**Kick-off: press-tending robot pair**

Our customer leases handling cells to sheet-metal plants. It needs a pair of six-axis robot arms, each on a track carriage and with a suction gripper, that together lift steel blanks from a flat stack and hold them upright at a press brake. The cells move from site to site, run two shifts and get rough treatment. Volume is 300 pairs a year.

**Handling**
- Each arm carries 500 kg of blank, centred on its gripper, besides the gripper itself.
- The wrist centre reaches at least 2.75 m from the arm's vertical axis.
- Every axis does at least 60°/s. Tool position repeats within ±0.3 mm.
- Each arm reaches a stack directly behind it, turning from either side.
- Two grippers share a blank, so each fits within 2.9 × 1.0 m.
- Blanks carry scale and some oil.

**Safety**
- If power or air fails, the arm stands still and the blank stays held.
- If the base, shoulder or elbow overruns at full load and speed, it is stopped mechanically.

**Service**
- Any motor can be changed on site without taking the arm apart, and its axis zeroed again without measuring equipment.

**Given interfaces**
- Stations are 2,690 mm apart. Each carriage rides on four flanged guide blocks, size 55 to ISO 12090-1, at 800 × 1,000 mm centres. The track's pinion stands 760 mm behind and 340 mm left of the station centre.
- Carriage plan: at most 1.9 × 1.4 m. Moving mass for each station, without blank: at most 4,000 kg.
- Tool face: ISO 9409-1, 200 mm bolt circle, M12, so that other grippers fit.
- The existing cabinet supplies motors from a 600 V link, plus battery-backed 24 V. For each arm it takes one motor cable, one serial data cable and one bus cable for the gripper. Shop air is 6 bar.
- Hall temperature: 5 to 45 °C.

---

**Half a tonne at three metres**

I start with the moments. The cups will stand about 335 mm beyond the tool face, and the face 290 mm beyond the wrist centre, so the blank acts at 625 mm: 500 × 9.81 × 0.625 = 3.1 kN m. A gripper of about 90 kg brings this to 3.5 kN m at A5, and at A4 when the wrist is bent square.

For reach I take 500 mm from A1 to the shoulder, a 1,300 mm link and 1,275 mm to the wrist, with A4 55 mm above the elbow. Straight out, that gives 500 + 1,300 + √(1,275² + 55²) = 3,076 mm. The brief's 2.75 m then lies short of the locked-out position.

At full reach the blank alone loads the elbow with 4.9 kN × 1.90 m = 9.3 kN m, and the shoulder with 4.9 × 3.20 = 15.7 kN m. With gripper and arm I estimate 12 and 29 kN m.

One 65 N m servo size serves A1, A2 and A3. Through 300:1 at 85 % it holds 65 × 300 × 0.85 = 16.6 kN m at the shoulder, which isn't enough alone. A motor for the whole load would need about 114 N m. A dead weight 0.6 m behind the shoulder would need some 2,700 kg to give 16 kN m, more than the track allows. I choose a hydropneumatic cylinder. Its 80 mm bore less the 45 mm rod leaves 3,436 mm², so 200 bar pulls with 69 kN. With the link level the rod is out 205 mm, the gas is near 230 bar even after a slow stroke, and the lever is 201 mm: 79 kN × 0.201 m = 16 kN m. The drive keeps about 13. Upright, where little help is needed, the lever is only 22 mm.

The other axes:

| Axis | Needs | Drive holds |
|---|---|---|
| A1 | acceleration only | 14.3 kN m, 32.9 at peak |
| A3 | 12 kN m | 65 × 258 × 0.85 = 14.3 kN m |
| A4 | 3.5 kN m | 25 × 157 × 1.5 × 0.85 = 5.0 kN m |
| A5 | 3.5 kN m | 25 × 231 × 0.85 = 4.9 kN m |
| A6 | acceleration only | 18 × 101 × 1.5 × 0.85 = 2.3 kN m |

Stretched out, the loaded arm has roughly 13,000 kg m² about A1, so peak torque brings it to 69°/s in half a second. The reducers are cycloidal units with their own main bearings. Planetary boxes would need separate bearings and have more play.

**Power to the wrist, cables through the base**

Wrist motors could sit in the wrist. Three of them weigh 50 kg. Out there instead of behind the elbow they would take about 0.8 kN m of the 2 kN m that A3 has to spare, and their cables would have to pass A4. I put them behind the elbow, beside an iron counterweight. Two concentric tubes and a rod run down the forearm; mitre gears and toothed belts in the fork's cheeks go on to A5 and A6. The price is coupling: turning A4 also turns A5 and A6, and the controller must correct it.

A1 turns past half a turn each way. A cable loop outside the base would have to follow 370° and would be the first thing a forklift catches. So the A1 motor stands off the axis and drives a hollow reducer through an 18/62 gear pair, and the harness rises through a tube of 88 mm bore. Two 35 mm hoses go on along the column, through the hollow link and over the elbow. The base carries one box for motor power and one for data. The data box holds a board that digitises six resolvers, which is how one serial cable suffices for them; a socket beside it takes the gripper's bus cable.

A fixed A1 stop would meet the column's lug about 6° before dead rear. I let the stop slide 90 mm each way, which moves contact to about 186°. Behind it, a steel crush box folds at 170 kN over 60 mm and takes 10.2 kJ. The arm brings about 9.6.

**Iron below, aluminium beyond the elbow**

At 600 arms a year, hollow sand castings suit the large links: welded plate would put seams into the most heavily worked sections. Base, column and link are ductile iron. The link would be about 1.8 m long, more than the milling tables I plan for, so it is cast in two and joined at an inner flange by 14 M16 screws, a dowel and a diamond pin. An estimated 41 kN m at the drives' peak, over 0.17 m between the two screw groups, pulls with about 245 kN on seven screws that clamp with 790.

From the elbow outward, each kilogram at the wrist costs 25 N m at the shoulder, so forearm, extension, fork and swing head are A356, aged to T6 for the sake of their threads. The extension's waist, 228 mm outside and 196 inside, sees about 9 kN m: 17 MPa against a yield of 190. Its 1.5 mm fillet may treble that, near the alloy's fatigue strength of about 60, and must grow.

With the wrist on its side, A5's outboard ball bearing carries about 3.5 kN m / 0.2 m = 17 kN, against a static rating of 40.

The 1,200 connection boxes a year are enough for a gravity die. Carriages are laser-cut plate, welded, stress-relieved, then milled on the guide seats and the seats of the robot's feet. The track drive sits in a screwed-on tray, so the box to be milled stays 1,190 × 1,240 mm.

**Holding an oily plate upright**

The gripper is a welded frame of aluminium rails with 33 cups of 115 mm. At 0.6 bar of vacuum, a 106 mm sealing circle holds 530 N, 17.5 kN in all, against 4.9 kN of weight. Held upright, the plate relies on friction and needs a coefficient of 0.28 before any braking. Dry scale should give that; oil may not. So claws must carry the blank's lower edge and stay shut without power or air; their room at the press brake is to be worked out.

The six valves are normally open, so a dead valve keeps sucking, and non-return valves keep the vacuum if the air fails. A rotary union at the flange saves A6 from winding up a hose; its six passages all serve the cups, so it needs a seventh to open the claws.

Motors, reducers, bearings, belts, mitre gears, seals, accumulators, valves and cups are bought.

**Assembly and changing a motor**

The base goes onto the carriage with reducer and column, then come the A2 reducer, link, forearm, wrist, counterbalance, gripper and harness. The wrist is built up on a bench; the forearm gets its motors and shafts once it hangs on the link. Every motor comes off from outside. Those of A4 and A6 sit on slides, so the pulley enters its belt slack and is then drawn to tension. A2's oil must be drained first, and the arm propped, because the brake leaves with the motor. Without a blank the gas lifts a level link, 16 kN m against 13 with the arm stretched out and far less with it drawn in. So the link first stands upright, where the gas has a lever of only 22 mm, and is locked to the column there by a loose pin from the cell's tools, through its hub and the flange of the A2 reducer. Gas and level forearm turn the link with about 1.5 + 2.7 kN m, which is 16 kN at the pin's 263 mm. Over the 32 mm between hub and flange this bends 25 mm of 42CrMo4 with at most 334 MPa, under half its yield. A dead motor can't bring the link upright: then A3 lays the forearm back, so that its weight and the gas raise the link, while a hoist steadies it and A2's brake is let off in short steps. A sprung gauge over a V-notch finds each axis's zero.

**Check against the brief**

- 500 kg: every drive holds it at standstill by the sums above. The reducers' bearings and two-shift heating are to be tested.
- Reach: met, 3,076 mm.
- 60°/s: the slowest axes are geared for 69, but at full reach only for short moves. At 3,450 rpm, 11 kW gives 30 N m, or 7.8 kN m at A2, and as much at A3, against 13 and 12 needed. Continuous running there is missed. But the brief doesn't ask for it: at 60°/s A2 and A3 cross their whole range in 2.5 and 4.1 s. Such a move takes 13,000 / (300 × 0.85) = 51 N m at A2 and 55 at A3, within the 65 that the motors hold at standstill, but whether they give it at 3,000 and 2,580 rpm must be read from their torque curves; moves in quick succession belong in the heating test.
- ±0.3 mm: not shown. At 3.7 m that is 0.28 arc minutes of A1, without encoders on the outputs; lost motion is to be worked out, then tested.
- Stack behind: met, ±185° against 180°.
- Gripper: met without the claws, 2,594 × 862 mm. They must keep within the 2.9 × 1.0 m and yet reach round the blank's lower edge: to be checked on the customer's blank sizes.
- Oily blanks: missed on friction alone; to be tested with the claws.
- Power or air failure: every motor has a brake and the valves fail to suction. The brakes of A2 and A3 must hold the 97 N m below and 12,000 / 258 = 47, still to be fixed. Scale can jam non-return valves, so the suction lines need filters. Holding time is to be tested.
- Overrun: A1 is covered by only 6 % on estimated energy, and only with its drive off, so to be tested. With it on, 32.9 kN m over 60 / 448 = 0.134 rad adds 4.4 kJ: missed. As these 14 kJ are an estimate, the boxes must take 17 in the same 60 mm, and horns, sliding stop and lug must bear the 283 kN that this means. The A2 and A3 stops are sized for the drives' peak torque; a hit at full speed is to be tested, and stops are renewed after one. That size leaves nothing for the energy of a hit with the drive pushing on as at A1, and at A2 the blank alone brings 3.7 kJ: missed until the A2 and A3 buffers are sized for energy too.
- Motor change and zeroing: met by layout, but at A2 only with the locking pin; to be tried on site.
- Guide blocks, pinion and tool face: met, at 800 × 1,000 mm, 760 behind and 340 left, and 12 M12 on 200 mm.
- Cabinet and air: the three cables fit; that the cabinet can give the motors' currents is to be checked, and the ejectors' air to be worked out.
- Carriage: met, 1,680 × 1,240 mm of 1,900 × 1,400.
- Mass: met on a budget of 3,180 kg of the 4,000 for each station. A sum over the pieces gives nearer 3,420, to be weighed.
- Temperature: with gas at 55 °C a quick full stroke gives an estimated 346 bar, inside the 400 bar class, but A2 then has to hold an estimated 16.3 of its 16.6 kN m. Not shown: the maker must confirm that torque at 45 °C, or the motor must grow.
- Two shifts, rough treatment and site moves: not shown. Lives of reducers, bearings and belts are to be worked out, and the arm needs lifting points.

One weak spot is only half cured: if the counterbalance loses its gas, A2 can hold the load only on peak torque. So a pressure switch on the manifold opens below 180 bar, and the controller stops the arm. With the link level, 180 bar still lifts 12.4 kN m and leaves A2 the 16.6 that it holds at standstill. A hall at 5 °C brings the gas down to 190 bar with the link upright. Settled at full lean it then has 190 × 5.4 / 4.46 = 230 bar, and a quick way back upright cools it to 230 × 200 / 296 = 155, with nothing lost. So the controller heeds the switch only while the link leans 70° or more, as it does over the stack; there the same way back leaves about 187 bar. A loss at less lean shows only when the link next leans that far, and until then A2 may need its peak torque. This stays open: a sensor read at every lean must replace the switch, and leave A2 some margin. The switch's lead joins the second hose and takes a spare input of the valve block. A2's brake must then hold up to the whole 29 kN m, or 29,000 / 300 = 97 N m at the motor if friction doesn't help: missed until a brake is found that does this within the motor's housing and the cabinet's current. Two more weak spots are open: an emergency stop may double the load on the A5 ball bearing, which leaves little margin, so that load is to be worked out and the bearing enlarged if needed. Column, link and forearm have thick places where shrinkage is likely, so feeders and chills must be planned there and the first castings X-rayed.

The model you get next doesn't have the claws with their air passage, the stronger stops, brakes rated for A2 and A3, the extension's larger fillet, the pressure sensor, the suction filters and the lifting points yet. These hold up its release.

design.py (build123d, millimetres) builds the pieces and their assembly, and ends with product, the parts list, where each made piece names the folder of its shop programs. Its other words: bodies: what moves as one, the first standing still; joins: how the copies of a body hold; joints: a tree, each at 0 in the pose drawn; loops: pins that close a linkage; couples: gears, screws, belts and cables; followers: pushed along until they touch; springs: their two ends; cables: drawn only; order: each copy with the way it comes from, and how far; show: about six seconds of the product at work; stands: false if it is held, hung or bolted down; mounted: what a wall, door or bench holds; yearly: how many are made in a year; spec: the ratings, loads, sizes and flows of such a product; drives: what moves each axis; tools: tool points with their payload. Part 1 of 5:

FILE: design.py
"""A pair of six-axis arms of the 500 kg class, each on a carriage and with a suction frame for steel blanks.

Every link has a frame of its own, with X forward, Y to the robot's left and Z up while the link arm
stands upright and the forearm lies level. Castings are built in the frame of their link, round pieces along Z.
"""

import math
from bisect import bisect
from collections import defaultdict
from contextlib import contextmanager
from functools import cache
from itertools import accumulate
from typing import NamedTuple

from build123d import *


# ---------------------------------------------------------------- axes and pose

A2_AHEAD, A2_HIGH = 500, 1045
LINK = 1300
A4_OFFSET = 55
EXTENSION = 250
FOREARM = 1025 + EXTENSION
WRIST = 290
CARRIAGE_HIGH = 380
SPACING = 2690

POSE = (47, 1, -53, 35)
RANGES = ((-185, 185), (-40, 110), (-190, 54), (-350, 350), (-120, 120), (-350, 350))
SPEEDS = (69, 69, 69, 77, 76, 120)
PAYLOAD = 500  # centred in the plane of the cups; drives and counterbalance are sized for it with the extension and the 90 kg gripper fitted

# ---------------------------------------------------------------- features

CUT, KEEP = Mode.SUBTRACT, Mode.INTERSECT
PITCH = {3: 0.5, 4: 0.7, 5: 0.8, 6: 1, 8: 1.25, 10: 1.5, 12: 1.75, 14: 2, 16: 2, 18: 2.5, 20: 2.5, 24: 3}
TAP_DRILL = {3: 2.5, 4: 3.3, 5: 4.2, 6: 5, 8: 6.8, 10: 8.5, 12: 10.2, 14: 12, 16: 14, 18: 15.5, 20: 17.5, 24: 21}
CLEARANCE = {3: 3.4, 4: 4.5, 5: 5.5, 6: 6.6, 8: 9, 10: 11, 12: 13.5, 16: 17.5, 20: 22, 24: 25}
HEAD = {3: (5.5, 2.5), 4: (7, 3), 5: (8.5, 4), 6: (10, 5), 8: (13, 6), 10: (16, 8), 12: (18, 10), 16: (24, 14), 20: (30, 17)}
COUNTERBORE = {4: 8, 6: 11, 8: 14, 10: 17, 12: 20, 16: 25}
LEAD_IN, PRESS, FLOAT = 0.5, 0.02, 0.3  # chamfer, interference on the diameter, end play of a shaft in its splines
SEAL_LEAD, SEAT_LEAD = (1.8, 5), (1, math.sqrt(3))  # height and length of the lead-ins that seals pass: 20 degrees on a shaft, 30 in a bore
SKIN, SPOT_FACE = 2, 30  # a machined seat lies so far above or below the cast skin round it; the spot face of an M16 head
K5, K6, N7, P7 = 0.01, 0.01, 0.03, 0.05  # interference of a bearing on its shaft, in a steel seat, and in a light-alloy seat under light and heavy load
FINE_PITCH, CAPTIVE = 1.5, 2  # of ports and stems; thickness of the captive washer under a head that bears on light alloy
POINT = 0.3  # length of a 118 degree drill point, in diameters
EDGE_BREAK = 0.5  # on the cut edges of carriage and suction frame


def along_x(x=0, y=0, z=0, way=1):
    return Plane((x, y, z), x_dir=(0, 1, 0), z_dir=(way, 0, 0))


def along_y(x=0, y=0, z=0, way=1):
    return Plane((x, y, z), x_dir=(1, 0, 0), z_dir=(0, way, 0))


def along_z(x=0, y=0, z=0, way=1):
    return Plane((x, y, z), x_dir=(1, 0, 0), z_dir=(0, 0, way))


def polar(r, angle):
    return r * math.cos(math.radians(angle)), r * math.sin(math.radians(angle))


def circle_of(count, d, first=0):
    return tuple(polar(d / 2, first + 360 * k / count) for k in range(count))


def corners(width, height, radius=0, x=0, y=0):
    return [(x + i * width / 2, y + j * height / 2, radius) for i, j in ((1, 1), (-1, 1), (-1, -1), (1, -1))]


def grid(width, height):
    return tuple(p[:2] for p in corners(width, height))


def outline(points):
    """A closed wire through corners (x, y) or (x, y, radius)."""
    turns = []
    for k, point in enumerate(points):
        here = Vector(point[:2])
        if len(point) < 3 or not point[2]:
            turns.append((here, None, here))
            continue
        back, on = ((Vector(points[i % len(points)][:2]) - here).normalized() for i in (k - 1, k + 1))
        half = math.acos(back.dot(on)) / 2
        reach = point[2] / math.tan(half)
        turns.append((here + back * reach, here + (back + on).normalized() * point[2] * (1 / math.sin(half) - 1), here + on * reach))
    edges = []
    for (start, middle, end), following in zip(turns, turns[1:] + turns[:1]):
        if middle is not None:
            edges.append(Edge.make_three_point_arc(start, middle, end))
        if (following[0] - end).length > 1e-6:
            edges.append(Edge.make_line(end, following[0]))
    return Wire(edges)


def racetrack(x0, r0, x1, r1):
    """The wire that wraps a circle r0 at x0 and a circle r1 at x1."""
    slant = math.degrees(math.acos((r0 - r1) / (x1 - x0)))
    a, b = Vector(x0, 0) + polar(r0, slant), Vector(x1, 0) + polar(r1, slant)
    c, d = Vector(b.X, -b.Y), Vector(a.X, -a.Y)
    return Wire([Edge.make_line(a, b), Edge.make_three_point_arc(b, (x1 + r1, 0), c), Edge.make_line(c, d), Edge.make_three_point_arc(d, (x0 - r0, 0), a)])


def bow(start, middle, end, width):
    """A round-ended strip along the arc through three points."""
    arc = Edge.make_three_point_arc(start, middle, end)
    side = lambda t, way: arc.position_at(t) + arc.tangent_at(t).cross(Vector(0, 0, 1)) * way * width / 2
    tip = lambda t, way: arc.position_at(t) + arc.tangent_at(t) * way * width / 2
    arcs = [(side(0, 1), side(0.5, 1), side(1, 1)), (side(1, 1), tip(1, 1), side(1, -1)), (side(1, -1), side(0.5, -1), side(0, -1)), (side(0, -1), tip(0, -1), side(0, 1))]
    return Wire([Edge.make_three_point_arc(*three) for three in arcs])


def sector(inner, outer, start, end):
    middle = (start + end) / 2
    arcs = [Edge.make_three_point_arc(*(polar(r, a) for a in angles)) for r, angles in ((outer, (start, middle, end)), (inner, (end, middle, start)))]
    return Wire([arcs[0], Edge.make_line(polar(outer, end), polar(inner, end)), arcs[1], Edge.make_line(polar(inner, start), polar(outer, start))])


def sketch(shape, at=Plane.XY):
    return at * Face(shape if isinstance(shape, Wire) else outline(shape))


def pad(shape, z0, z1, at=Plane.XY, mode=Mode.ADD):
    """Extrudes an outline on a plane, from z0 to z1 above it."""
    extrude(sketch(shape, at.offset(z0)), amount=z1 - z0, dir=at.z_dir, mode=mode)


def across(shape, y0, y1, mode=Mode.ADD):
    """Extrudes a side outline (x, z) from y0 to y1."""
    pad(shape, -y1, -y0, Plane.XZ, mode)


def turn(profile, at=Plane.XY, mode=Mode.ADD):
    """Revolves a profile (radius, z) about the plane's normal."""
    revolve(sketch(profile, Plane(at.origin, x_dir=at.x_dir, z_dir=-at.y_dir)), Axis(at.origin, at.z_dir), mode=mode)


def ring(d, z0, z1, at=Plane.XY, mode=Mode.ADD, bore=0):
    turn([(bore / 2, z0), (d / 2, z0), (d / 2, z1), (bore / 2, z1)], at, mode)


def seat(d, depth, at, less=0):
    """A bore below the face `at`, with its lead-in; `less` is the metal that a casting leaves on wall and floor."""
    r, (lead, long) = d / 2 - less, (0, 0) if less > 1 else SEAT_LEAD
    turn([(0, less - depth), (r, less - depth), (r, -long), *([(r + lead, 0)] if lead else []), (r + lead, less + 0.5), (0, less + 0.5)], at, CUT)


class Round(NamedTuple):
    """A turned shape: its outside and its bore as steps (diameter, from, to)."""
    outside: list
    bore: list = []
    seal_passes: float = None  # the z of an outer edge that a seal is pushed over

    def contour(self, inside=False):
        """(radius, z) along the outside or the bore, with a lead-in on each edge that isn't a groove's."""
        steps, out, points = (self.bore, -1, []) if inside else (self.outside, 1, [])
        groove = lambda k: 0 < k < len(steps) - 1 and all(out * (steps[i][0] - steps[k][0]) > 0 for i in (k - 1, k + 1))
        for k, (d, *ends) in enumerate(steps):
            for way, z in zip((1, -1), ends):
                beside = k - way
                proud = not 0 <= beside < len(steps) or out * (d - steps[beside][0]) > 2 * LEAD_IN + 0.1 and not groove(beside)
                sealed = not inside and z == self.seal_passes and not groove(k)
                lead, long = SEAL_LEAD if sealed else (LEAD_IN, LEAD_IN)
                points += [(d / 2 - out * lead, z), (d / 2, z + way * long)][::way] if proud or sealed else [(d / 2, z)]
        return points

    def build(self):
        axis = [(0, self.outside[0][1]), (0, self.outside[-1][2])]
        turn(self.contour() + (self.contour(inside=True) if self.bore else axis)[::-1])


class Drilled(NamedTuple):
    """A hole: its mouth, the way in, the drill, its full depth, and the thread in it."""
    at: Vector
    along: Vector
    d: float
    depth: float
    tap: int = 0
    tap_depth: float = 0
    flat: bool = False

    @property
    def pitch(self):
        return FINE_PITCH if self.d == self.tap - FINE_PITCH else PITCH[self.tap]


def plain(at, spots, d, depth, flat=False):
    return [Drilled(at.from_local_coords(p), -at.z_dir, d, depth, flat=flat) for p in spots]


def spot_faces(at, spots, d=SPOT_FACE):
    """Flat seats on `at`, cut through the skin of a casting."""
    return plain(at.offset(SKIN), spots, d, SKIN, flat=True)


def tapped(at, spots, size, depth, fine=False):
    d, pitch = (size - FINE_PITCH, FINE_PITCH) if fine else (TAP_DRILL[size], PITCH[size])
    return [Drilled(at.from_local_coords(p), -at.z_dir, d, depth + 2 * pitch, size, depth) for p in spots]


@cache
def hole_room(d, depth, tap, tap_depth, flat):
    thread = [(tap / 2, 0), (tap / 2, tap_depth), (d / 2, tap_depth)] if tap else [(d / 2, 0)]
    profile = [(0, 0), *thread, (d / 2, depth), (0, depth + (0 if flat else POINT * d))]
    return Solid.revolve(sketch(profile, Plane.XZ), 360, Axis.Z)


def drill(holes):
    add([Plane(hole.at, z_dir=hole.along) * hole_room(*hole[2:]) for hole in holes], mode=CUT)


class Screws(NamedTuple):
    """A pattern of screws. `at` is the joint face, whose normal points to the heads; grip is what they clamp."""
    at: Plane
    spots: tuple
    size: int
    length: int
    grip: float
    washer: int = 0

    @property
    def piece(self):
        return f"{'Washer screw' if self.washer else 'Screw'} M{self.size}x{self.length}"

    def on(self, place):
        return self._replace(at=Plane(place.location * self.at.location))

    def places(self):
        return [self.at.location * Pos(x, y, self.grip) for x, y in self.spots]

    def through(self, sunk=0):
        top = self.at.offset(self.grip + sunk)
        return plain(top, self.spots, CLEARANCE[self.size], self.grip + sunk + 1) + (plain(top, self.spots, COUNTERBORE[self.size], sunk, True) if sunk else [])

    def threads(self):
        return tapped(self.at, self.spots, self.size, self.length - self.washer - self.grip + 2 * PITCH[self.size])


class Teeth(NamedTuple):
    """Involute teeth of 20 degrees, one of them on +X."""
    module: float
    count: int
    backlash: float = 0.01
    fillet: float = 0

    @property
    def pitch(self):
        return self.module * self.count / 2

    @property
    def tip(self):
        return self.pitch + self.module

    @property
    def root(self):
        return self.pitch - 1.25 * self.module

    @property
    def base(self):
        return self.pitch * math.cos(math.radians(20))

    @property
    def bore(self):
        """The bore of a hub for this spline."""
        return round(2 * self.root + 0.6, 1)

    def half(self, r):
        """Half of the angle that a tooth covers at radius r."""
        involute = lambda a: math.tan(a) - a
        return math.degrees((math.pi / 2 - self.backlash / self.module) / self.count + involute(math.radians(20)) - involute(math.acos(min(1, self.base / r))))

    def gap(self):
        low, high, middle = max(self.base, self.root), self.tip + 0.1, 180 / self.count
        flank = lambda way: [polar(r, middle + way * (middle - self.half(r))) for r in (self.root, low, (low + high) / 2, high)]
        left, right = flank(-1), flank(1)
        straight = [left[1], *([left[0], right[0]] if low > self.root else []), right[1]]
        gap = Face(Wire([*(Edge.make_line(p, q) for p, q in zip(straight, straight[1:])), Edge.make_three_point_arc(*right[1:]),
                         Edge.make_three_point_arc(right[3], polar(high, middle), left[3]), Edge.make_three_point_arc(*left[:0:-1])]))
        return gap.fillet_2d(self.fillet, gap.vertices().sort_by_distance((0, 0, 0))[:2]) if self.fillet else gap

    def hob(self, z0, z1):
        gap = Solid.extrude(Pos(0, 0, z0) * self.gap(), (0, 0, z1 - z0))
        add([Rot(0, 0, 360 * k / self.count) * gap for k in range(self.count)], mode=CUT)

    def socket(self):
        """The outline of the broach for a hub."""
        loose, low = self._replace(backlash=-self.backlash), max(self.base, self.bore / 2 + 0.1)
        radii = [self.root, *(low + (self.tip + 0.1 - low) * k / 3 for k in range(4))]
        return [polar(r, 360 * k / self.count + way * loose.half(r)) for k in range(self.count) for way in (-1, 1) for r in radii[::-way]]


SPLINE_20, SPLINE_30, SPLINE_45, SPLINE_60 = (Teeth(1.25, count) for count in (14, 22, 34, 46))  # push fits, 0.02 between the flanks


def section(x, y0, y1, z0, z1, n, mid, slope):
    """The outline across X at x. n: 2 an ellipse, 6 nearly square, (above, below mid). Both halves lean in by slope, the draft."""
    y, half, edges = (y0 + y1) / 2, (y1 - y0) / 2, []
    for high, power in zip((z1 - mid, z0 - mid), n):
        lean = slope * abs(high)
        turns = [k * math.pi / 400 for k in range(401)]
        rise = [abs(math.sin(t)) ** (2 / power) if 0 < k < 400 else 0 for k, t in enumerate(turns)]
        fine = [Vector(x, y + (half - lean * r) * math.copysign(abs(math.cos(t)) ** (2 / power), math.cos(t)), mid + high * r) for t, r in zip(turns, rise)]
        run = [0, *accumulate((b - a).length for a, b in zip(fine, fine[1:]))]
        spots = [(bisect(run, s := run[-1] * k / 16) - 1, s) for k in range(1, 16)]
        points = [fine[0], *(fine[i] + (fine[i + 1] - fine[i]) * ((s - run[i]) / (run[i + 1] - run[i])) for i, s in spots), fine[-1]]
        ways = [Vector(0, -lean, way * high).normalized() * (run[-1] / 16) for way in (1, -1)]
        edges.append(Edge.make_spline(points, ways, parameters=list(range(17)), scale=False))
    return Wire(edges)


def body(rows, wall=0, at=Plane.XY, draft=2):
    """A smooth solid along X through rows (x, y0, y1, z0, z1, n, mid); with a wall, the room inside it."""
    slope = math.tan(math.radians(draft))
    return Solid.make_loft([at * section(x, y0 + wall, y1 - wall, z0 + wall, z1 - wall, n if isinstance(n, tuple) else (n, n), mid, slope) for x, y0, y1, z0, z1, n, mid in rows])


def turned(shape, holes=(), spline=None):
    """A piece off the lathe, with its holes and its broached spline."""
    with BuildPart() as piece:
        shape.build()
        if spline:
            pad(spline.socket(), shape.outside[0][1], shape.outside[-1][2], mode=CUT)
        if holes:
            drill(holes)
    return piece.part


def plate(shape, thickness, holes=(), windows=()):
    """A flat piece on z = 0."""
    with BuildPart() as piece:
        pad(shape, 0, thickness)
        for window in windows:
            pad(window, 0, thickness, mode=CUT)
        if holes:
            drill(holes)
    return piece.part


def dressed_plate(shape, thickness, holes=(), windows=()):
    """A flat piece on z = 0, whose outline has both its edges broken."""
    with BuildPart() as piece:
        add(plate(shape, thickness, windows=windows))
        ends = piece.faces().sort_by(Axis.Z)
        chamfer(ends[0].outer_wire().edges() + ends[-1].outer_wire().edges(), EDGE_BREAK)
        if holes:
            drill(holes)
    return piece.part


# ---------------------------------------------------------------- standard parts


@cache
def make_screw(size, length):
    """ISO 4762."""
    head, key = HEAD[size]
    with BuildPart() as screw:
        turn([(0, -length), (size / 2 - 0.5, -length), (size / 2, 0.5 - length), (size / 2, 0), (head / 2, 0), (head / 2, 0.9 * size), (head / 2 - 0.1 * size, size), (0, size)])
        pad(circle_of(6, key / math.cos(math.pi / 6)), 0.45 * size, size, mode=CUT)
    return screw.part


def make_washer_screw(length):
    """ISO 4762 M12 on a captive ISO 7092 washer, which bears on z = 0."""
    with BuildPart() as screw:
        add(Pos(0, 0, CAPTIVE) * make_screw(12, length))
        ring(20, 0, CAPTIVE)
    return screw.part


def make_thin_nut():
    """ISO 4035 M16 x 1.5."""
    with BuildPart() as nut:
        pad(circle_of(6, 27.7), 0, 8)
        turn([(8, 0), (12, 0), (14, 1.6), (14, 6.4), (12, 8), (8, 8)], mode=KEEP)
    return nut.part


def make_foot_bolt():
    """ISO 4017 M24."""
    with BuildPart() as bolt:
        pad(circle_of(6, 41.6), 0, 15)
        turn([(0, 0), (18, 0), (21, 2.3), (21, 12.7), (18, 15), (0, 15)], mode=KEEP)
        ring(24, -FOOT_BOLTS.length, 0)
    return bolt.part


def make_ring(bore, d, wide):
    """A washer, bush, seal or needle bearing, standing on z = 0."""
    with BuildPart() as piece:
        ring(d, 0, wide, bore=bore)
    return piece.part


def make_o_ring(middle, cord):
    """ISO 3601, about z = 0."""
    with BuildPart() as o_ring:
        Torus(middle / 2, cord / 2)
    return o_ring.part


def make_dowel(d, long):
    """ISO 2338."""
    with BuildPart() as pin:
        turn([(0, 0), (0.4 * d, 0), (d / 2, d / 10), (d / 2, long - d / 10), (0.4 * d, long), (0, long)])
    return pin.part


DIAMOND_PLAY, DIAMOND_LAND, DIAMOND_WAIST = 0.05, 0.125, 0.7  # the last two in diameters; it takes up 0.18 each way in the distance of its hole


def make_diamond_pin(d, long, shank, over=0):
    """Its shank is pressed in like a dowel. Its head bears on two lands, at +Y and -Y, and is relieved along X, toward the pin or pilot that centres the piece."""
    r, land, waist = (d - DIAMOND_PLAY) / 2, DIAMOND_LAND * d / 2, DIAMOND_WAIST * d / 2
    corner = math.sqrt(r ** 2 - land ** 2)
    with BuildPart() as pin:
        turn([(0, 0), (0.4 * d, 0), ((d + over) / 2, d / 10), ((d + over) / 2, shank), (r, shank), (r, long - d / 10), (0.4 * d, long), (0, long)])
        for way in (1, -1):
            pad([(way * waist, 0), (way * land, corner), (way * d, d), (way * d, -d), (way * land, -corner)], shank, long, mode=CUT)
    return pin.part


def make_bearing_ring(size, outer):
    """One ring of a deep-groove ball bearing; the inner ring carries the row of balls."""
    bore, d, wide = size
    middle, ball = (bore + d) / 4, (d - bore) / 7
    with BuildPart() as piece:
        ring(d if outer else 2 * middle - ball, 0, wide, bore=2 * middle + ball if outer else bore)
        with Locations((0, 0, wide / 2)):
            Torus(middle, ball + 0.03 * outer, mode=CUT if outer else Mode.ADD)
    return piece.part


CORD, SQUEEZED, GROOVE = 2, 1.6, 2.8  # O-rings, and the depth and width of their grooves
SPIGOT, PILOT_PLAY = 8, 0.16  # the pilots of motors and reducers slide into their seats
CIRCLIPS = {20: (19, 1.2, 4), 30: (28.6, 1.5, 5), 75: (72, 2.5, 8.4)}  # DIN 471: groove, thickness, height of the lugs


def make_circlip(shaft):
    groove, thick, lug = CIRCLIPS[shaft]
    with BuildPart() as clip:
        pad(sector(groove / 2, groove / 2 + 0.7 * lug, 25, 335), 0, thick)
        for start in (6, 335):
            pad(sector(groove / 2, groove / 2 + lug, start, start + 19), 0, thick)
    return clip.part


PLUG_THREAD, PLUG_LONG, PORT_BOSS = 16, 12, 36


def make_plug():
    """DIN 908, with its collar on z = 0."""
    with BuildPart() as plug:
        turn([(0, -PLUG_LONG), (PLUG_THREAD / 2, -PLUG_LONG), (PLUG_THREAD / 2, 0), (10.5, 0), (10.5, 3), (0, 3)])
        pad(circle_of(6, 9.2), -4.5, 3, mode=CUT)
    return plug.part


def ports(*faces, depth=20):
    return [hole for face in faces for hole in tapped(face, [(0, 0)], PLUG_THREAD, depth, fine=True)]


# Each axis is zeroed by a sprung pin that is pressed into a V-notch on the next link. A gauge is given by the face that its notch sits on
ZERO_GAP, ZERO_THICK, ZERO_THREAD, NOTCH_D, NOTCH_LONG, NOTCH_BOSS = 5, 15, 12, 8, 8, 22
HOLDER = corners(120, 40, 6, 48)
HOLDER_SCREWS = Screws(along_z(z=ZERO_GAP), ((98, 11), (98, -11)), 6, 25, ZERO_THICK)
HOLDER_PAD, HOLDER_PAD_AT = (28, 44), 96
STOP_PIN, HUB_PIN = (25.01, 70), (20, 60)
STOP_PIN_SEAT, STOP_PIN_HOLE = 24.97, 25.03  # the 25 m6 pin is tight in the casting, and its stop slips over it


def notch_hole(zero):
    return plain(zero, [(0, 0)], NOTCH_D, NOTCH_LONG + 2)


def gauge_thread(zero):
    return [hole._replace(depth=ZERO_THICK + 4) for hole in tapped(zero.offset(ZERO_GAP + ZERO_THICK), [(0, 0)], ZERO_THREAD, ZERO_THICK + 3, fine=True)]


def gauge_ear(shape, zero, stock):
    """A cast ear for a cartridge. Its skin stands back from the notch, and the hexagon bears on a machined boss."""
    top = ZERO_GAP + ZERO_THICK
    pad(shape, ZERO_GAP + SKIN, top - SKIN, zero)
    ring(NOTCH_BOSS, top - SKIN, top + stock, zero)


def shifted(at, x=0, z=0):
    return Plane(Pos(x, 0, z) * at.location)


HOLDER_HOLES = gauge_thread(along_z(z=-ZERO_GAP)) + HOLDER_SCREWS._replace(at=Plane.XY).through()


def make_gauge_holder():
    return plate(HOLDER, ZERO_THICK, HOLDER_HOLES)


def make_zero_gauge():
    """The cartridge with its pin drawn back and its dust cap on; the hexagon bears on z = 0."""
    with BuildPart() as gauge:
        Round([(4, -ZERO_THICK - 1, -ZERO_THICK), (ZERO_THREAD, -ZERO_THICK, 0), (14, 0, 18)]).build()
        pad(circle_of(6, 19.6), 0, 6)
    return gauge.part


def make_zero_notch():
    with BuildPart() as notch:
        Round([(NOTCH_D + PRESS, -NOTCH_LONG, 0), (14, 0, 3)]).build()
        pad([(0, 1.5), (3, 3.5), (-3, 3.5)], -8, 8, along_x(), CUT)
    return notch.part


def make_end_buffer(size, holes):
    """A polyurethane block and its steel sole as one solid."""
    return plate(corners(*size[:2], 4), size[2], holes)


MOTOR_PILOT, MOTOR_RING_AT = 7, 4  # length of a motor's pilot, and the middle of its O-ring


class Motor(NamedTuple):
    """A brushless servo with brake and resolver, flange on z = 0, shaft up, plugs on +X. Its inside is."""
    square: int
    long: int
    pilot: int
    screws: Screws
    spline: Teeth
    collar: int  # where the spline starts
    hub: int  # length of the spline, up to the circlip
    room: int  # outside of the stator
    front: tuple  # outside and width of the front bearing

    @property
    def shaft(self):
        return round(2 * self.spline.tip)

    def plug(self, k):
        """Mouth of the power (0) and the resolver (1) plug; both point along -Y."""
        return self.square / 2 + 20, -45, 30 + 45 * (1 - k) - self.long

    def housing(self):
        half, flange, cap = self.square / 2, self.screws.grip, 100 - self.long
        notch = self.screws.spots[0][0] - HEAD[self.screws.size][0] / 2 - 3
        barrel = [p for i, j in ((1, 1), (-1, 1), (-1, -1), (1, -1)) for p in [(i * half, j * notch, 3), (i * notch, j * notch, 8), (i * notch, j * half, 3)][::i * j]]
        with BuildPart() as housing:
            pad(corners(self.square, self.square, 10), -flange, 0)
            pad(barrel, 14 - self.long, -flange)
            ring(self.square - 30, -self.long, 14 - self.long)
            ring(self.pilot - PILOT_PLAY, 0, MOTOR_PILOT)
            for k in (0, 1):
                x, y, z = self.plug(k)
                pad(corners(30, 30, 4, 0, z), half, x + 15, along_x())
                ring(26, y, 0, along_y(x, 0, z))
            ring(self.room, 20 - self.long, -flange - 10, mode=CUT)
            ring(self.shaft + 40, 8 - self.long, 20 - self.long, mode=CUT)
            ring(self.pilot, MOTOR_RING_AT - GROOVE / 2, MOTOR_RING_AT + GROOVE / 2, mode=CUT, bore=self.pilot - 2 * SQUEEZED)
            ring(self.front[0], -flange - 10, self.front[1] - flange - 10, mode=CUT)
            ring(self.shaft + 5.2, -8, MOTOR_PILOT, mode=CUT)
            ring(2 * self.square, cap - 2, cap, mode=CUT, bore=self.square - 4)
            drill(self.screws.through())
        return housing.part

    def stator(self):
        r, gap, front, back = self.room / 2, self.room * 0.32, -self.screws.grip - 14, 104 - self.long
        with BuildPart() as stator:
            turn([(gap, back + 18), (gap + 4, back + 18), (gap + 4, back, 4), (r - 5, back, 4), (r - 5, back + 18), (r, back + 18),
                  (r, front - 18), (r - 5, front - 18), (r - 5, front, 4), (gap + 4, front, 4), (gap + 4, front - 18), (gap, front - 18)])
        return stator.part

    def rotor(self, spline=None):
        """Another spline gives the same motor with a thinner shaft end."""
        spline = spline or self.spline
        d, clip = round(2 * spline.tip), self.collar + self.hub
        groove, thick, _ = CIRCLIPS[d]
        with BuildPart() as rotor:
            ring(d, self.collar, clip + 5)
            spline.hob(self.collar, clip + 5)
            ring(d + 2, clip, clip + thick + 0.1, mode=CUT, bore=groove)
            ring(d + 5, MOTOR_PILOT, self.collar)
            ring(self.shaft + 5, 8.2 - self.long, MOTOR_PILOT)
            ring(self.room * 0.64 - 2, 122 - self.long, -self.screws.grip - 32)
        return rotor.part

    def o_ring(self):
        return make_o_ring(self.pilot - 2 * SQUEEZED + CORD, CORD)

    def brake(self):
        return make_ring(self.shaft + 5.2, self.room, 42)

    def resolver(self):
        return make_ring(self.shaft + 5.2, self.shaft + 40, 24)

    def bearing(self):
        return make_ring(self.shaft + 5.04, *self.front)


# The flanges are IEC 60072 FF215 and FF165, with a longer pilot for the O-ring. The 35 mm shaft and 6207 bearing of the wrist motors bear 1.5 kN of belt pull.
MAIN_MOTOR = Motor(190, 335, 180, Screws(along_z(way=-1), circle_of(4, 215, 45), 12, 35, 16), SPLINE_30, 10, 58, 170, (60, 18))
WRIST_MOTOR = Motor(140, 245, 130, Screws(along_z(way=-1), circle_of(4, 165, 45), 10, 25, 12), SPLINE_30, 39, 61, 120, (72, 17))


class Reducer(NamedTuple):
    """A cycloidal reducer with its pair of main bearings. The case bears on z = 0 and the carrier looks up. Its inside is."""
    flange: int
    pilot: int
    deep: int
    nose: int
    carrier: int
    face: int
    spigot: int
    ball: int
    sleeve: int  # outside of the input
    case_screws: Screws
    carrier_screws: Screws
    ratio: int

    @property
    def rows(self):
        return 6 - self.deep, self.face - 10 - self.ball

    def races(self, play=0):
        """The bearings sit tight between the shoulders of the case, and the carrier runs on them."""
        for z in self.rows:
            ring(self.carrier + self.ball, z - play, z + self.ball + play, mode=CUT, bore=self.carrier - self.ball)

    def case(self, holes=()):
        top = self.case_screws.grip
        with BuildPart() as case:
            Round([(self.pilot - PILOT_PLAY, -self.deep, 0), (self.flange, 0, top), (self.nose, top, self.face - 5)], [(self.carrier + 1, -self.deep, self.face - 5)]).build()
            self.races()
            ring(self.pilot, O_RING_AT - GROOVE / 2, O_RING_AT + GROOVE / 2, mode=CUT, bore=self.pilot - 2 * SQUEEZED)
            ring(self.carrier + self.ball, self.face - 9, self.face - 5, mode=CUT)
            drill(self.case_screws.through() + list(holes))
        return case.part

    def o_ring(self):
        return make_o_ring(self.pilot - 2 * SQUEEZED + CORD, CORD)

    def seal(self):
        return make_ring(self.carrier, self.carrier + self.ball, 4)

    def spigot_ring(self):
        return make_o_ring(self.spigot - 2 * SQUEEZED + CORD, CORD)

    def output(self, spigot=SPIGOT, hollow=True, neck=0, sealed=False, pins=()):
        screws = self.carrier_screws
        with BuildPart() as carrier:
            ring(self.carrier, -self.deep, self.face)
            ring(self.spigot - PILOT_PLAY * (spigot > 0), self.face, self.face + spigot, mode=Mode.ADD if spigot > 0 else CUT)
            if sealed:
                ring(self.spigot, self.face + SPIGOT_RING_AT - GROOVE / 2, self.face + SPIGOT_RING_AT + GROOVE / 2, mode=CUT, bore=self.spigot - 2 * SQUEEZED)
            if neck:
                ring(self.sleeve + 36, -neck, -self.deep)
            ring(self.sleeve + 0.1, -self.deep - neck, self.face + 20 if hollow else INPUT_SOCKET - self.deep, mode=CUT)
            ring(self.sleeve + COLLAR + 0.2, 5.9 - self.deep, 12.1 - self.deep, mode=CUT)
            self.races(RACE_PLAY)
            drill((screws.threads() if screws.at.z_dir.Z > 0 else screws.through()) + plain(along_z(z=self.face + spigot), pins, HUB_PIN[0], HUB_PIN[1] / 2 + 1))
        return carrier.part

    def collar(self, back, way=1):
        ring(self.sleeve + COLLAR, *sorted((back + 6 * way, back + 12 * way)), bore=self.sleeve - 1)

    def bearing(self):
        with BuildPart() as bearing:
            turn(corners(self.ball, self.ball, 1, self.carrier / 2, self.ball / 2))
        return bearing.part


A2_GROUPS = (-10, -130, -250)
A2_SPOTS = tuple(polar(r, -group + a) for group in A2_GROUPS for r, angles in ((170, (-24, -12, 0, 12, 24)), (135, (-16, 0, 16))) for a in angles)
INPUT_SOCKET, COLLAR, O_RING_AT, SPIGOT_RING_AT, RACE_PLAY = 46, 8, -5, 4, 0.02
A1_UNIT = Reducer(570, 470, 15, 490, 420, 180, 240, 30, 150, Screws(Plane.XY, circle_of(18, 530, 10), 16, 70, 40), Screws(along_z(z=180), circle_of(16, 330, 11.25), 16, 70, 40), 75)
A2_UNIT = Reducer(566, 470, 100, 486, 410, 60, 200, 24, 50, Screws(Plane.XY, circle_of(20, 526, 9), 16, 60, 32), Screws(along_z(z=60), A2_SPOTS, 16, 80, 48), 300)
A3_UNIT = Reducer(436, 376, 100, 384, 350, 60, 200, 14, 50, Screws(Plane.XY, circle_of(20, 410, 9), 12, 60, 34), Screws(along_z(z=60), circle_of(20, 300, 9), 16, 90, 60), 258)
A4_UNIT = Reducer(278, 220, 12, 226, 194, 145, 85, 14, 72, Screws(Plane.XY, circle_of(12, 252, 15), 12, 130, 108), Screws(along_z(z=145, way=-1), circle_of(12, 150), 12, 180, 157), 157)
A5_UNIT = Reducer(280, 225, 36, 230, 190, 32, 80, 16, 36, Screws(Plane.XY, circle_of(12, 254, 15), 10, 35, 18), Screws(along_z(z=32), circle_of(18, 140, 10), 12, 45, 20, CAPTIVE), 231)
A6_UNIT = Reducer(232, 186, 20, 188, 170, 70, 100, 10, 25, Screws(Plane.XY, circle_of(12, 208, 15), 10, 65, 48), Screws(along_z(z=70), circle_of(12, 146, 15), 10, 40, 23), 101)

# ---------------------------------------------------------------- carriage

TOP = (1060, 1240, 25)
SKIM, FOOT_SEAT = 2, corners(132, 336, 10, 478)  # the seats of the robot's feet are milled after welding
UNDER_TOP = TOP[2] - SKIM
WALL = 15
TRAY_END, TRAY_RIM = -1020, -265
CARRIAGE_INSIDE, WEB_AT = 1200, 500
# The box under the robot is welded by itself, to fit the gantry machine; the tray of the track drive is screwed to it by two cleats
TRAY_SEAM = -WEB_AT - WALL
CARRIAGE_SIDE = [(TOP[0] / 2, -UNDER_TOP), (TRAY_SEAM, -UNDER_TOP), (TRAY_SEAM, -CARRIAGE_HIGH), (660, -CARRIAGE_HIGH), (660, -300)]
TRAY_SIDE = [(TRAY_SEAM, -UNDER_TOP - 1), (-TOP[0] / 2, -UNDER_TOP - 1), (TRAY_END, TRAY_RIM), (TRAY_END, -CARRIAGE_HIGH), (TRAY_SEAM, -CARRIAGE_HIGH)]
WEB_MIDDLE, CLEAT = -(CARRIAGE_HIGH + UNDER_TOP) / 2, (70, 300)
CLEAT_Y = (CARRIAGE_INSIDE - CLEAT[0]) / 2
CLEAT_SCREWS = Screws(Plane.XY, tuple((0, y) for y in range(-120, 121, 80)), 12, 30, WALL)
WEB_HOLES = [hole for way in (1, -1) for hole in tapped(along_z(way * CLEAT_Y, 0, WALL), CLEAT_SCREWS.spots, CLEAT_SCREWS.size, WALL + 4)]
TRAY_LONG = -WEB_AT - TRAY_END - 2 * WALL
TRAY = along_z(TRAY_END + WALL + TRAY_LONG / 2, 0, WALL - CARRIAGE_HIGH)
TRACK_DRIVE_Y = 340
TRACK_SCREWS = Screws(along_z(0, TRACK_DRIVE_Y), grid(340, 240), 12, 30, 18)
PAD_HIGH, WASHER = 52, 4
FOOT_BOLTS = Screws(Plane.XY, grid(930, 210) + grid(210, 930), 24, 80, PAD_HIGH + WASHER)
FOOT_PINS, FOOT_PIN, FOOT_PIN_SHANK, FOOT_PIN_PRESS = ((0, 465), (0, -465)), (20, 60), 20, 0.03  # a dowel locates the base and a diamond pin clocks it
EARTH_SCREW, CARRIAGE_EARTH = Screws(Plane.XY, ((0, 0),), 8, 12, 2), Plane((-480, 460, SKIM), x_dir=(0, 1, 0), z_dir=(0, 0, 1))
TOP_HOLES = tapped(along_z(z=UNDER_TOP), FOOT_BOLTS.spots, 24, UNDER_TOP + 6) + plain(along_z(z=UNDER_TOP), FOOT_PINS, 20, UNDER_TOP + 1) + EARTH_SCREW.on(CARRIAGE_EARTH.offset(UNDER_TOP)).threads()
TIE_RODS = grid(180, 240) + grid(360, 480)  # through top and sole they hold the welded box to be milled; the holes then drain the top
TOP_CLAMPS = plain(along_z(z=TOP[2]), TIE_RODS, 6.6, TOP[2] + 1)
TRAY_HOLES = tapped(along_z(0, TRACK_DRIVE_Y, WALL), TRACK_SCREWS.spots, 12, WALL + 4)
PINION_WAY = Wire.make_circle(95, along_z(0, TRACK_DRIVE_Y))  # the track's pinion reaches its rack through the tray
CHAIN_HOLES = [Wire.make_circle(7, along_z(y)) for y in (-420, -280)]  # for the end link of the track's cable chain
# The sole is a cross with four feet. Each has a seat for a flanged guide block of size 55, ISO 12090-1, screwed on from below
SOLE_FOOT, SOLE_THICK, SOLE_CROTCH, GUIDE_SEAT = 200, 25, (30, 40), (176, 150)
GUIDES = grid(2 * WEB_AT - SOLE_FOOT, CARRIAGE_INSIDE - SOLE_FOOT)
FOOT_X, FOOT_Y = WEB_AT - SOLE_FOOT, CARRIAGE_INSIDE / 2 - SOLE_FOOT
SOLE_QUARTER = [(SOLE_CROTCH[0], 0, 20), (FOOT_X + SOLE_CROTCH[0], FOOT_Y, 10), (WEB_AT, FOOT_Y, 0), (WEB_AT, CARRIAGE_INSIDE / 2, 0), (FOOT_X, CARRIAGE_INSIDE / 2, 0),
                (FOOT_X, FOOT_Y + SOLE_CROTCH[1], 10), (0, SOLE_CROTCH[1], 20)]
SOLE = [(i * x, j * y, r) for i, j in ((1, 1), (-1, 1), (-1, -1), (1, -1)) for x, y, r in SOLE_QUARTER[::i * j][:-1]]
SOLE_CLAMPS = plain(along_z(way=-1), TIE_RODS, 6.6, SOLE_THICK + 1)
GUIDE_HOLES = [hole for x, y in GUIDES for hole in tapped(along_z(x, y, SKIM, -1), grid(95, 116), 12, SOLE_THICK + 2)]


def make_carriage_top():
    with BuildPart() as top:
        add(dressed_plate(corners(*TOP[:2], 10), TOP[2]))
        for angle in range(0, 360, 90):
            pad(FOOT_SEAT, UNDER_TOP, TOP[2], Plane.XY.rotated((0, 0, angle)), CUT)
        drill(TOP_HOLES + TOP_CLAMPS)
    return top.part


def make_carriage_sole():
    with BuildPart() as sole:
        pad(SOLE, 0, SOLE_THICK)
        for x, y in GUIDES:
            pad(corners(*GUIDE_SEAT, 10, x, y), 0, SKIM, mode=CUT)
        drill(GUIDE_HOLES + SOLE_CLAMPS)
    return sole.part


def make_carriage_side():
    return plate(CARRIAGE_SIDE, WALL)


def make_carriage_web():
    return plate(corners(CARRIAGE_INSIDE, CARRIAGE_HIGH - UNDER_TOP), WALL, WEB_HOLES)


def make_tray_side():
    return dressed_plate(TRAY_SIDE, WALL)


def make_tray_cleat():
    return plate(corners(*CLEAT), WALL, CLEAT_SCREWS.through())


def make_carriage_tray():
    return plate(corners(TRAY_LONG, CARRIAGE_INSIDE), WALL, TRAY_HOLES, [PINION_WAY])


def make_carriage_end():
    return dressed_plate(corners(CARRIAGE_INSIDE, CARRIAGE_HIGH + TRAY_RIM), WALL, windows=CHAIN_HOLES)


def make_track_drive():
    """The angle gearbox and servo of the floor track, with its output flange in the tray. Pinion, rack and leads belong to the track and are left out."""
    with BuildPart() as unit:
        at = TRACK_SCREWS.at
        pad(corners(380, 280, 20), 0, TRACK_SCREWS.grip, at)
        pad(corners(290, 270, 45), 0, 270, at)
        ring(190, 270, 290, at)
        ring(160, 1 - WALL, 0, at)
        ring(110, 284, 290, at, CUT)
        for x, y in circle_of(8, 230, 22.5):
            ring(18, 270, 282, along_z(x, TRACK_DRIVE_Y + y))
        for z in (70, 150, 230):
            pad(corners(306, 286, 53), z, z + 12, at)
        for x in range(-90, 91, 60):
            pad(corners(12, 286, 0, x), TRACK_SCREWS.grip, 230, at)
        motor = along_y(0, TRACK_DRIVE_Y, 175)
        ring(170, -190, 0, motor)
        pad(corners(190, 190, 24), -550, -190, motor)
        pad(corners(204, 204, 12), -210, -190, motor)
        for x, z in grid(176, 176):
            ring(18, -190, -178, along_y(x, TRACK_DRIVE_Y, 175 + z))
        for y in (-300, -440):
            pad(corners(196, 196, 27), y, y + 8, motor)
        for y in (-470, -520):
            ring(28, 90, 135, along_x(0, TRACK_DRIVE_Y + y, 200, -1))
        drill(TRACK_SCREWS.through())
    return unit.part


# ---------------------------------------------------------------- base

DECK = 330
A1_FACE = DECK + A1_UNIT.face
A1_AT = along_z(z=A1_FACE, way=-1)
DRUM_R, DRUM_THICK, DRUM_FROM, DRUM_TO = 412, 2, 64, 505
BLOCK_BACK, BLOCK_HALF, BLOCK_TOP = -435, 235, 430
TUBE_D = 100
BOX_SIZE, BOX_WALL, BOX_DRAFT, LID = (200, 140, 85), 6, 2, 5
MOTOR_BOX, DATA_BOX = along_x(BLOCK_BACK, -100, 298, -1), along_x(BLOCK_BACK, 115, 230, -1)  # the foot bolt under the data box can be drawn
BOX_WINDOW = (110, 84)
BOX_SCREWS = Screws(Plane.XY, grid(150, 60), 6, 20, BOX_WALL)
LID_SCREWS = Screws(along_z(z=BOX_SIZE[2]), grid(182, 122), 5, 16, LID)
BASE_EARTHS = [along_x(BLOCK_BACK, -100, 190, -1), Plane((BLOCK_BACK + 35, BLOCK_HALF, 240), x_dir=(0, 0, 1), z_dir=(0, 1, 0))]
STOP_THICK, STOP_PLAY, STOP_TRAVEL, STOP_CRUSH, STOP_SPAN, STOP_SHOULDER, SLEEVE_D = 25, 1, 90, 60, 120, 28, 22
STOP_SCREWS = Screws(along_x(BLOCK_BACK, 0, 402, -1), ((-STOP_SPAN / 2, 0), (STOP_SPAN / 2, 0)), 16, 55, STOP_THICK + 7)
# The shoulders of the trailing stop run into a steel crush box on each of two cast horns; the sleeves only guide it
# A box folds at 170 kN and takes 10.2 kJ in its stroke; the loaded arm, stretched out and at full speed, brings 9.6 kJ with its rotor and gears.
A1_BUFFER, BUFFER_WALL, BUFFER_SOLE = (50, 30, 100), 3, 13
HORN_FROM, HORN_TO, HORN_THICK = 450, 480, 50
HORN_Y, HORN_X = STOP_SHOULDER + STOP_TRAVEL + A1_BUFFER[2], BLOCK_BACK - (STOP_THICK + STOP_PLAY) / 2
HORNS = [along_y(HORN_X, side * HORN_Y, (HORN_FROM + HORN_TO) / 2, -side) for side in (1, -1)]
HORN_SCREW = Screws(along_z(way=-1), ((0, 0),), 8, 60, HORN_THICK)
A1_LUG = corners(64, 48, 6, 450)  # under the column
NAME_LAND = Plane(Rot(0, 0, 137) * Pos(452, 0, 49) * Rot(0, 20, 0))  # the rating plate is stuck to it
A1_ZERO = Plane((-492, 155, A1_FACE), x_dir=(-492, 155, 0), z_dir=(0, 0, -1))
DRUM_SCREW_AT = [(8, 78), (75, 78), (141, 120), (141, 400)]  # angle from the front, height


def drum_faces(side):
    return [Plane((*polar(DRUM_R, side * angle), z), z_dir=(*polar(1, side * angle), 0)) for angle, z in DRUM_SCREW_AT]


DRUM_SCREWS = [Screws(face, ((0, 0),), 6, 12, DRUM_THICK) for side in (1, -1) for face in drum_faces(side)]
A1_DRAIN, AIR_INLET = along_z(0, 68, DECK - A1_UNIT.carrier_screws.grip, -1), along_x(BLOCK_BACK, -60, 125, -1)
DRAIN_OUTLET = along_x(BLOCK_BACK, 10, 100, -1)  # a hose leads the oil of A1 out here
PAD_TOP, FOOT_BOSS, PIN_FLOOR = along_z(z=PAD_HIGH), 50, 28
DECK_SEATS = spot_faces(A1_UNIT.carrier_screws.on(A1_AT).at.offset(A1_UNIT.carrier_screws.grip), A1_UNIT.carrier_screws.spots) + spot_faces(A1_DRAIN, [(0, 0)])
BASE_HOLES = (DECK_SEATS + A1_UNIT.carrier_screws.on(A1_AT).through() + plain(PAD_TOP, FOOT_BOLTS.spots, CLEARANCE[24], PAD_HIGH + 1)
              + plain(along_z(z=PIN_FLOOR), FOOT_PINS, 20, PIN_FLOOR + 1) + tapped(STOP_SCREWS.at, STOP_SCREWS.spots, STOP_SCREWS.size, 27)
              + [hole for at in BASE_EARTHS for hole in EARTH_SCREW.on(at).threads()] + ports(A1_DRAIN, depth=34) + ports(AIR_INLET, DRAIN_OUTLET, depth=26) + gauge_thread(A1_ZERO)
              + [hole for horn in HORNS for hole in HORN_SCREW.on(horn).through()]
              + [hole for screws in DRUM_SCREWS + [BOX_SCREWS.on(MOTOR_BOX), BOX_SCREWS.on(DATA_BOX)] for hole in screws.threads()])


def base_casting(stock=0, fine=0):
    under, rim = DECK - A1_UNIT.carrier_screws.grip - SKIN, DRUM_R - 0.1
    with BuildPart() as base:
        turn([(0, under), (189, under, 10), (335, 30, 20), (335, 6), (488, 6), (486, 34, 8), (DRUM_R + 4, DRUM_FROM - 4), (rim, DRUM_FROM - 4), (rim, 92, 4),
              (DRUM_R - 22, 92, 4), (DRUM_R - 24, 52, 8), (350, 52, 8), (214, under + 4, 20), (212, DECK + stock), (0, DECK + stock)])
        for angle in range(0, 360, 90):
            at = Plane.XY.rotated((0, 0, angle))
            pad([(420, -160), (525, -150, 20), (525, 150, 20), (420, 160)], -stock, PAD_HIGH - 3, at)
            pad(racetrack(FOOT_PINS[0][1], 30, 540, 36), PIN_FLOOR, PAD_HIGH + 10, at, CUT)
        for x, y in FOOT_BOLTS.spots:
            ring(FOOT_BOSS, PAD_HIGH - 10, PAD_HIGH + fine, along_z(x, y))
        for side in (1, -1):
            pad(sector(DRUM_R - 26, rim, *sorted((side * 138, side * 147))), 60, BLOCK_TOP - 4)
        pad([(-300, BLOCK_HALF), (BLOCK_BACK, BLOCK_HALF, 16), (BLOCK_BACK, -BLOCK_HALF, 16), (-300, -BLOCK_HALF), (-300, 20 - BLOCK_HALF),
             (BLOCK_BACK + 22, 20 - BLOCK_HALF, 8), (BLOCK_BACK + 22, BLOCK_HALF - 20, 8), (-300, BLOCK_HALF - 20)], 40, BLOCK_TOP)
        pad([(-330, BLOCK_HALF - 10), (BLOCK_BACK + 10, BLOCK_HALF - 10), (BLOCK_BACK + 10, 10 - BLOCK_HALF), (-330, 10 - BLOCK_HALF)], BLOCK_TOP - 18, BLOCK_TOP)
        pad(corners(16, 2 * HORN_Y + 2, 0, BLOCK_BACK + 8), BLOCK_TOP - 2, HORN_FROM - 3)  # backs the trailing stop and ties the horns
        tip = HORN_X - A1_BUFFER[0] / 2
        for side in (1, -1):
            across([(-362, BLOCK_TOP - 50, 20), (-362, HORN_TO, 30), (tip, HORN_TO, 3), (tip, HORN_FROM, 3), (BLOCK_BACK, HORN_FROM), (BLOCK_BACK, BLOCK_TOP - 100, 10)],
                   *sorted((side * HORN_Y, side * (HORN_Y + HORN_THICK))))
        post = Vector(HORN_X - 8, HORN_Y + HORN_THICK / 2)
        pad(corners(22, 30, 4, post.X, post.Y), HORN_TO - 2, A1_FACE - ZERO_GAP - 2 * SKIN)
        x, y, _ = A1_ZERO.to_local_coords(post)
        gauge_ear(racetrack(0, 15, math.hypot(x, y), 21).moved(Rot(0, 0, math.degrees(math.atan2(y, x)))), A1_ZERO, stock)
        pad(corners(56, 110, 4), -10, 0, NAME_LAND)
        pad(corners(290, 170, 50, 0, 180), -340, -120, along_x(), CUT)  # the harness leaves the pedestal here
        for box in (MOTOR_BOX, DATA_BOX):
            pad(corners(*BOX_WINDOW, 20), -23, 1, box, CUT)
        seat(A1_UNIT.spigot, 10, along_z(z=DECK), stock)
        seat(TUBE_D, 35, along_z(z=DECK - 10), stock)
    return base.part


def make_base():
    with BuildPart() as base:
        add(base_casting())
        drill(BASE_HOLES)
    return base.part


DRUM_NOTCH, DRUM_GAP = 144, 0.2  # degrees from the front to the block, and at each seam


def make_drum(side):
    with BuildPart() as drum:
        pad(sector(DRUM_R, DRUM_R + DRUM_THICK, *sorted((side * DRUM_GAP, side * (180 - DRUM_GAP)))), DRUM_FROM, DRUM_TO)
        pad(sector(DRUM_R - 5, DRUM_R + 5, DRUM_NOTCH, 360 - DRUM_NOTCH), 0, BLOCK_TOP + 3, mode=CUT)
        drill([hole for face in drum_faces(side) for hole in plain(face.offset(3), [(0, 0)], 7, 5)])
    return drum.part


TUBE_FROM, TUBE_LONG = DECK - 36, 296

# The tube is the inner wall of A1's oil room: it is pressed down to its collar, and an O-ring seals its foot
CABLE_TUBE = Round([(TUBE_D + 0.08, 0, 12), (TUBE_D - 2 * SQUEEZED, 12, 12 + GROOVE), (TUBE_D + 0.08, 12 + GROOVE, 26), (108, 26, 30), (TUBE_D - 0.1, 30, TUBE_LONG)],
                   [(88, 0, TUBE_LONG)], seal_passes=TUBE_LONG)


def make_cable_tube():
    return turned(CABLE_TUBE)


BOARD_SIZE, BOARD_HIGH = (160, 100, 1.6), 25
CABINET_SOCKET, RESOLVER_SOCKETS = (-58, 38), [(24 * k - 60, -38) for k in range(6)]
BOARD_SCREWS = Screws(along_z(z=BOX_WALL + BOARD_HIGH), grid(150, 90), 3, 8, BOARD_SIZE[2])
BOX_HOLES = BOX_SCREWS.through() + LID_SCREWS.threads() + tapped(along_z(z=BOX_WALL), BOARD_SCREWS.spots, 3, BOX_WALL + 1)


def box_outside(stock):
    return Solid.extrude_taper(-sketch(corners(*BOX_SIZE[:2], 10), along_z(z=BOX_SIZE[2] + stock)), (0, 0, -BOX_SIZE[2] - 2 * stock), BOX_DRAFT)


def box_casting(stock=0):
    long, wide, high = BOX_SIZE
    inside = [(i * x, j * y, r) for i, j in ((1, 1), (-1, 1), (-1, -1), (1, -1))
              for x, y, r in [(long / 2 - 7, wide / 2 - 17, 6), (long / 2 - 17, wide / 2 - 17, 3), (long / 2 - 17, wide / 2 - 7, 6)][::i * j]]
    with BuildPart() as box:
        add(box_outside(stock))
        extrude(sketch(inside, along_z(z=high + stock)), amount=BOX_WALL - high - stock, taper=BOX_DRAFT, mode=CUT)
        fillet(box.edges().filter_by_position(Axis.Z, BOX_WALL - 1, BOX_WALL + 1), 2)
        extrude(sketch(corners(*BOX_WINDOW, 20), along_z(z=BOX_WALL)), amount=-BOX_WALL - stock, taper=BOX_DRAFT, mode=CUT)
    return box.part


def make_base_box():
    with BuildPart() as box:
        add(box_casting())
        drill(BOX_HOLES)
    return box.part


HOOD, HOOD_WINDOW, SOCKET_HOLE = (120, 57), corners(108, 35, 3), 23
HOOD_SCREWS = Screws(along_z(z=LID), grid(130, 32), 4, 10, 5)
SOCKET_SCREWS = Screws(along_z(z=LID), grid(28, 28), 4, 8, 3)
SOCKETS = {"Data plug": -40, "Tool plug": 40}  # along the data lid


def lid_holes(screws, plugs=(0,)):
    return plain(along_z(z=LID), LID_SCREWS.spots, CLEARANCE[5], LID + 1) + [hole for x in plugs for hole in tapped(shifted(screws.at, x), screws.spots, screws.size, LID + 2)]


def make_motor_lid():
    return plate(corners(*BOX_SIZE[:2], 10), LID, lid_holes(HOOD_SCREWS), [HOOD_WINDOW])


def make_data_lid():
    return plate(corners(*BOX_SIZE[:2], 10), LID, lid_holes(SOCKET_SCREWS, SOCKETS.values()) + plain(along_z(z=LID), [(x, 0) for x in SOCKETS.values()], SOCKET_HOLE, LID + 1))


def make_motor_plug():
    """Bulkhead housing and hood of a size 24 rectangular connector; the lead to the cabinet leaves at +Y."""
    with BuildPart() as plug:
        pad(corners(142, HOOD[1], 5), LID, LID + HOOD_SCREWS.grip)
        pad(corners(*HOOD, 6), LID, LID + 28)
        pad(corners(HOOD[0] - 2, HOOD[1] + 24, 8), LID + 28, LID + 125)
        pad(corners(104, 32, 3), -12, LID)
        ring(44, 40, 70, along_y(0, 0, 85))
        drill(HOOD_SCREWS.through())
    return plug.part


def make_data_plug():
    """An M23 flange socket with its plug."""
    with BuildPart() as plug:
        pad(corners(37, 37, 3), LID, LID + SOCKET_SCREWS.grip)
        Round([(22, -8, LID), (24, LID, 24), (28, 24, 62), (18, 62, 74)]).build()
        drill(SOCKET_SCREWS.through())
    return plug.part


def make_fitting(capped=False):
    """A screw-in fitting with a nipple outside and a push-in socket inside."""
    with BuildPart() as fitting:
        Round([(13, -30, -22), (PLUG_THREAD, -22, 0), (12, 0, 30)], [(7, -30, 30)]).build()
        pad(circle_of(6, 25.4), 0, 8)
        ring(7, 0, 8, mode=CUT)
        if capped:
            ring(18, 14, 33)
    return fitting.part


def make_earth_lug():
    with BuildPart() as lug:
        pad(corners(30, 15, 7, -7), 0, EARTH_SCREW.grip)
        ring(9, -34, -14, along_x(0, 0, 4.5))
        drill(EARTH_SCREW._replace(at=Plane.XY).through())
    return lug.part


def make_resolver_board():
    return plate(corners(*BOARD_SIZE[:2]), BOARD_SIZE[2], plain(along_z(z=BOARD_SIZE[2]), BOARD_SCREWS.spots, 3.2, 3))


def make_standoff():
    with BuildPart() as post:
        pad(circle_of(6, 6.35), 0, BOARD_HIGH)
        ring(3, -BOX_WALL, 0)
        ring(3, BOARD_HIGH - 9, BOARD_HIGH, mode=CUT)
    return post.part


SLOT_END = STOP_TRAVEL + STOP_CRUSH + STOP_SPAN / 2 + 5
TRAILING_STOP = [(way * x, STOP_SCREWS.at.origin.Z - z, r) for way in (1, -1)
                 for x, z, r in [(SLOT_END + 32, 371, 12), (SLOT_END + 32, HORN_FROM - 3, 30), (STOP_SHOULDER, HORN_FROM - 3, 3), (STOP_SHOULDER, HORN_TO - 1, 3),
                                 (20, HORN_TO - 1, 4), (20, A1_FACE - 2, 10)][::way]]
STOP_SLOT = racetrack(-SLOT_END, SLEEVE_D / 2 + 0.3, SLOT_END, SLEEVE_D / 2 + 0.3)


def make_trailing_stop():
    """The column's lug pushes it aside, so that A1 can pass half a turn each way."""
    return plate(TRAILING_STOP, STOP_THICK, windows=[STOP_SLOT])


STOP_SLEEVE = Round([(SLEEVE_D, 0, STOP_THICK + STOP_PLAY), (34, STOP_THICK + STOP_PLAY, STOP_SCREWS.grip)], [(16.5, 0, STOP_SCREWS.grip)])


def make_stop_sleeve():
    return turned(STOP_SLEEVE)


def make_crush_box():
    """A tube between a tapped sole and a striking plate."""
    wide, high, long = A1_BUFFER
    with BuildPart() as box:
        pad(corners(wide, high, 2 * BUFFER_WALL), 0, long)
        pad(corners(wide - 2 * BUFFER_WALL, high - 2 * BUFFER_WALL, BUFFER_WALL), BUFFER_SOLE, long - BUFFER_WALL, mode=CUT)
        drill(HORN_SCREW.threads())
    return box.part


# ---------------------------------------------------------------- column

CASE_Y, MOTOR_Y = -185, 100
LINK_Y = CASE_Y - A2_UNIT.face
A2_AT = along_y(A2_AHEAD, CASE_Y, A2_HIGH, -1)
A2_MOTOR = Plane((A2_AHEAD, MOTOR_Y, A2_HIGH), x_dir=(0, 0, -1), z_dir=(0, -1, 0))
CENTRE_TEETH, PINION_TEETH = Teeth(4, 62, 0.15, 1.8), Teeth(4, 18, 0.15, 1.9)
A1_MOTOR_ANGLE, ROOF, MOTOR_PAD = 165, 600, 200
A1_MOTOR_XY = polar(CENTRE_TEETH.pitch + PINION_TEETH.pitch, A1_MOTOR_ANGLE)
A1_MOTOR = Plane((*A1_MOTOR_XY, ROOF), x_dir=(-1, 0, 0), z_dir=(0, 0, -1))
BARREL_R, LEFT_WALL, RIGHT_WALL, COLUMN_WALL = 285, 170, -175, 22
PIVOT, ROD_Y = (-445, 865), -352
PIN_D, PIN_GROOVE, PIN_LONG, REAR_PIN_LONG, BARREL_EYE_WIDE = 60, 48, 185, 180, 80
PIN_SEAT = PIN_D - 0.06  # the pin passes its bearing on the way in, so its press comes off the seat
PIVOT_FACE = ROD_Y + BARREL_EYE_WIDE / 2 + 1
PIVOT_AT, PIN_DEEP = along_y(PIVOT[0], PIVOT_FACE, PIVOT[1], -1), REAR_PIN_LONG - BARREL_EYE_WIDE - 2
PIVOT_BEAM = [(-474, 924, 32), (-350, 914, 20), (-350, 795, 20), (-482, 795)]  # carries the pivot across to the left wall
BEAM_CORE = corners(84, 72, 20, -416, 855)  # leaves the beam a box with even walls
LOCK_AT = 40  # the tip of a screw stands in a groove of the rear pin
LOCK_SCREW = Screws(along_z(PIVOT[0], PIVOT_FACE + PIN_DEEP - LOCK_AT, PIVOT[1] + 80), ((0, 0),), 12, 55, 0)
TUBE_SEAL = (TUBE_D - 0.1, 120, 12)
COLUMN_SIDE = [(-520, 515), (-520, 640, 20), (-488, 790, 20), (-478, 935, 35), (-100, 905, 900), (215, 1020, 230), (262, 1150), (700, 1045), (690, 850), (450, 530), (450, 515)]
TROUGH = [(-497, 560, 15), (-497, 640, 200), (-466, 790, 60), (-450, 1000), (-450, 1400), (500, 1400), (668, 858), (445, 560, 15)]
LEFT_RIBS = [((-465, 925), (-20, 925), (238, 1090)), ((-470, 805), (-20, 772), (310, 850)), ((-490, 682), (120, 655), (545, 745)),
             ((-468, 925), (-488, 760), (-509, 530)), ((680, 855), (566, 700), (443, 535))]
RIGHT_RIBS = [((-400, 830), (-220, 752), (-40, 690)), ((-305, 615), (180, 600), (545, 720)), ((-390, 922), (-20, 925), (238, 1090))]
FLANGE_RIBS = [((40, 432), (-110, 305), (-250, 165)), ((-210, 385), (-310, 285), (-400, 165))]
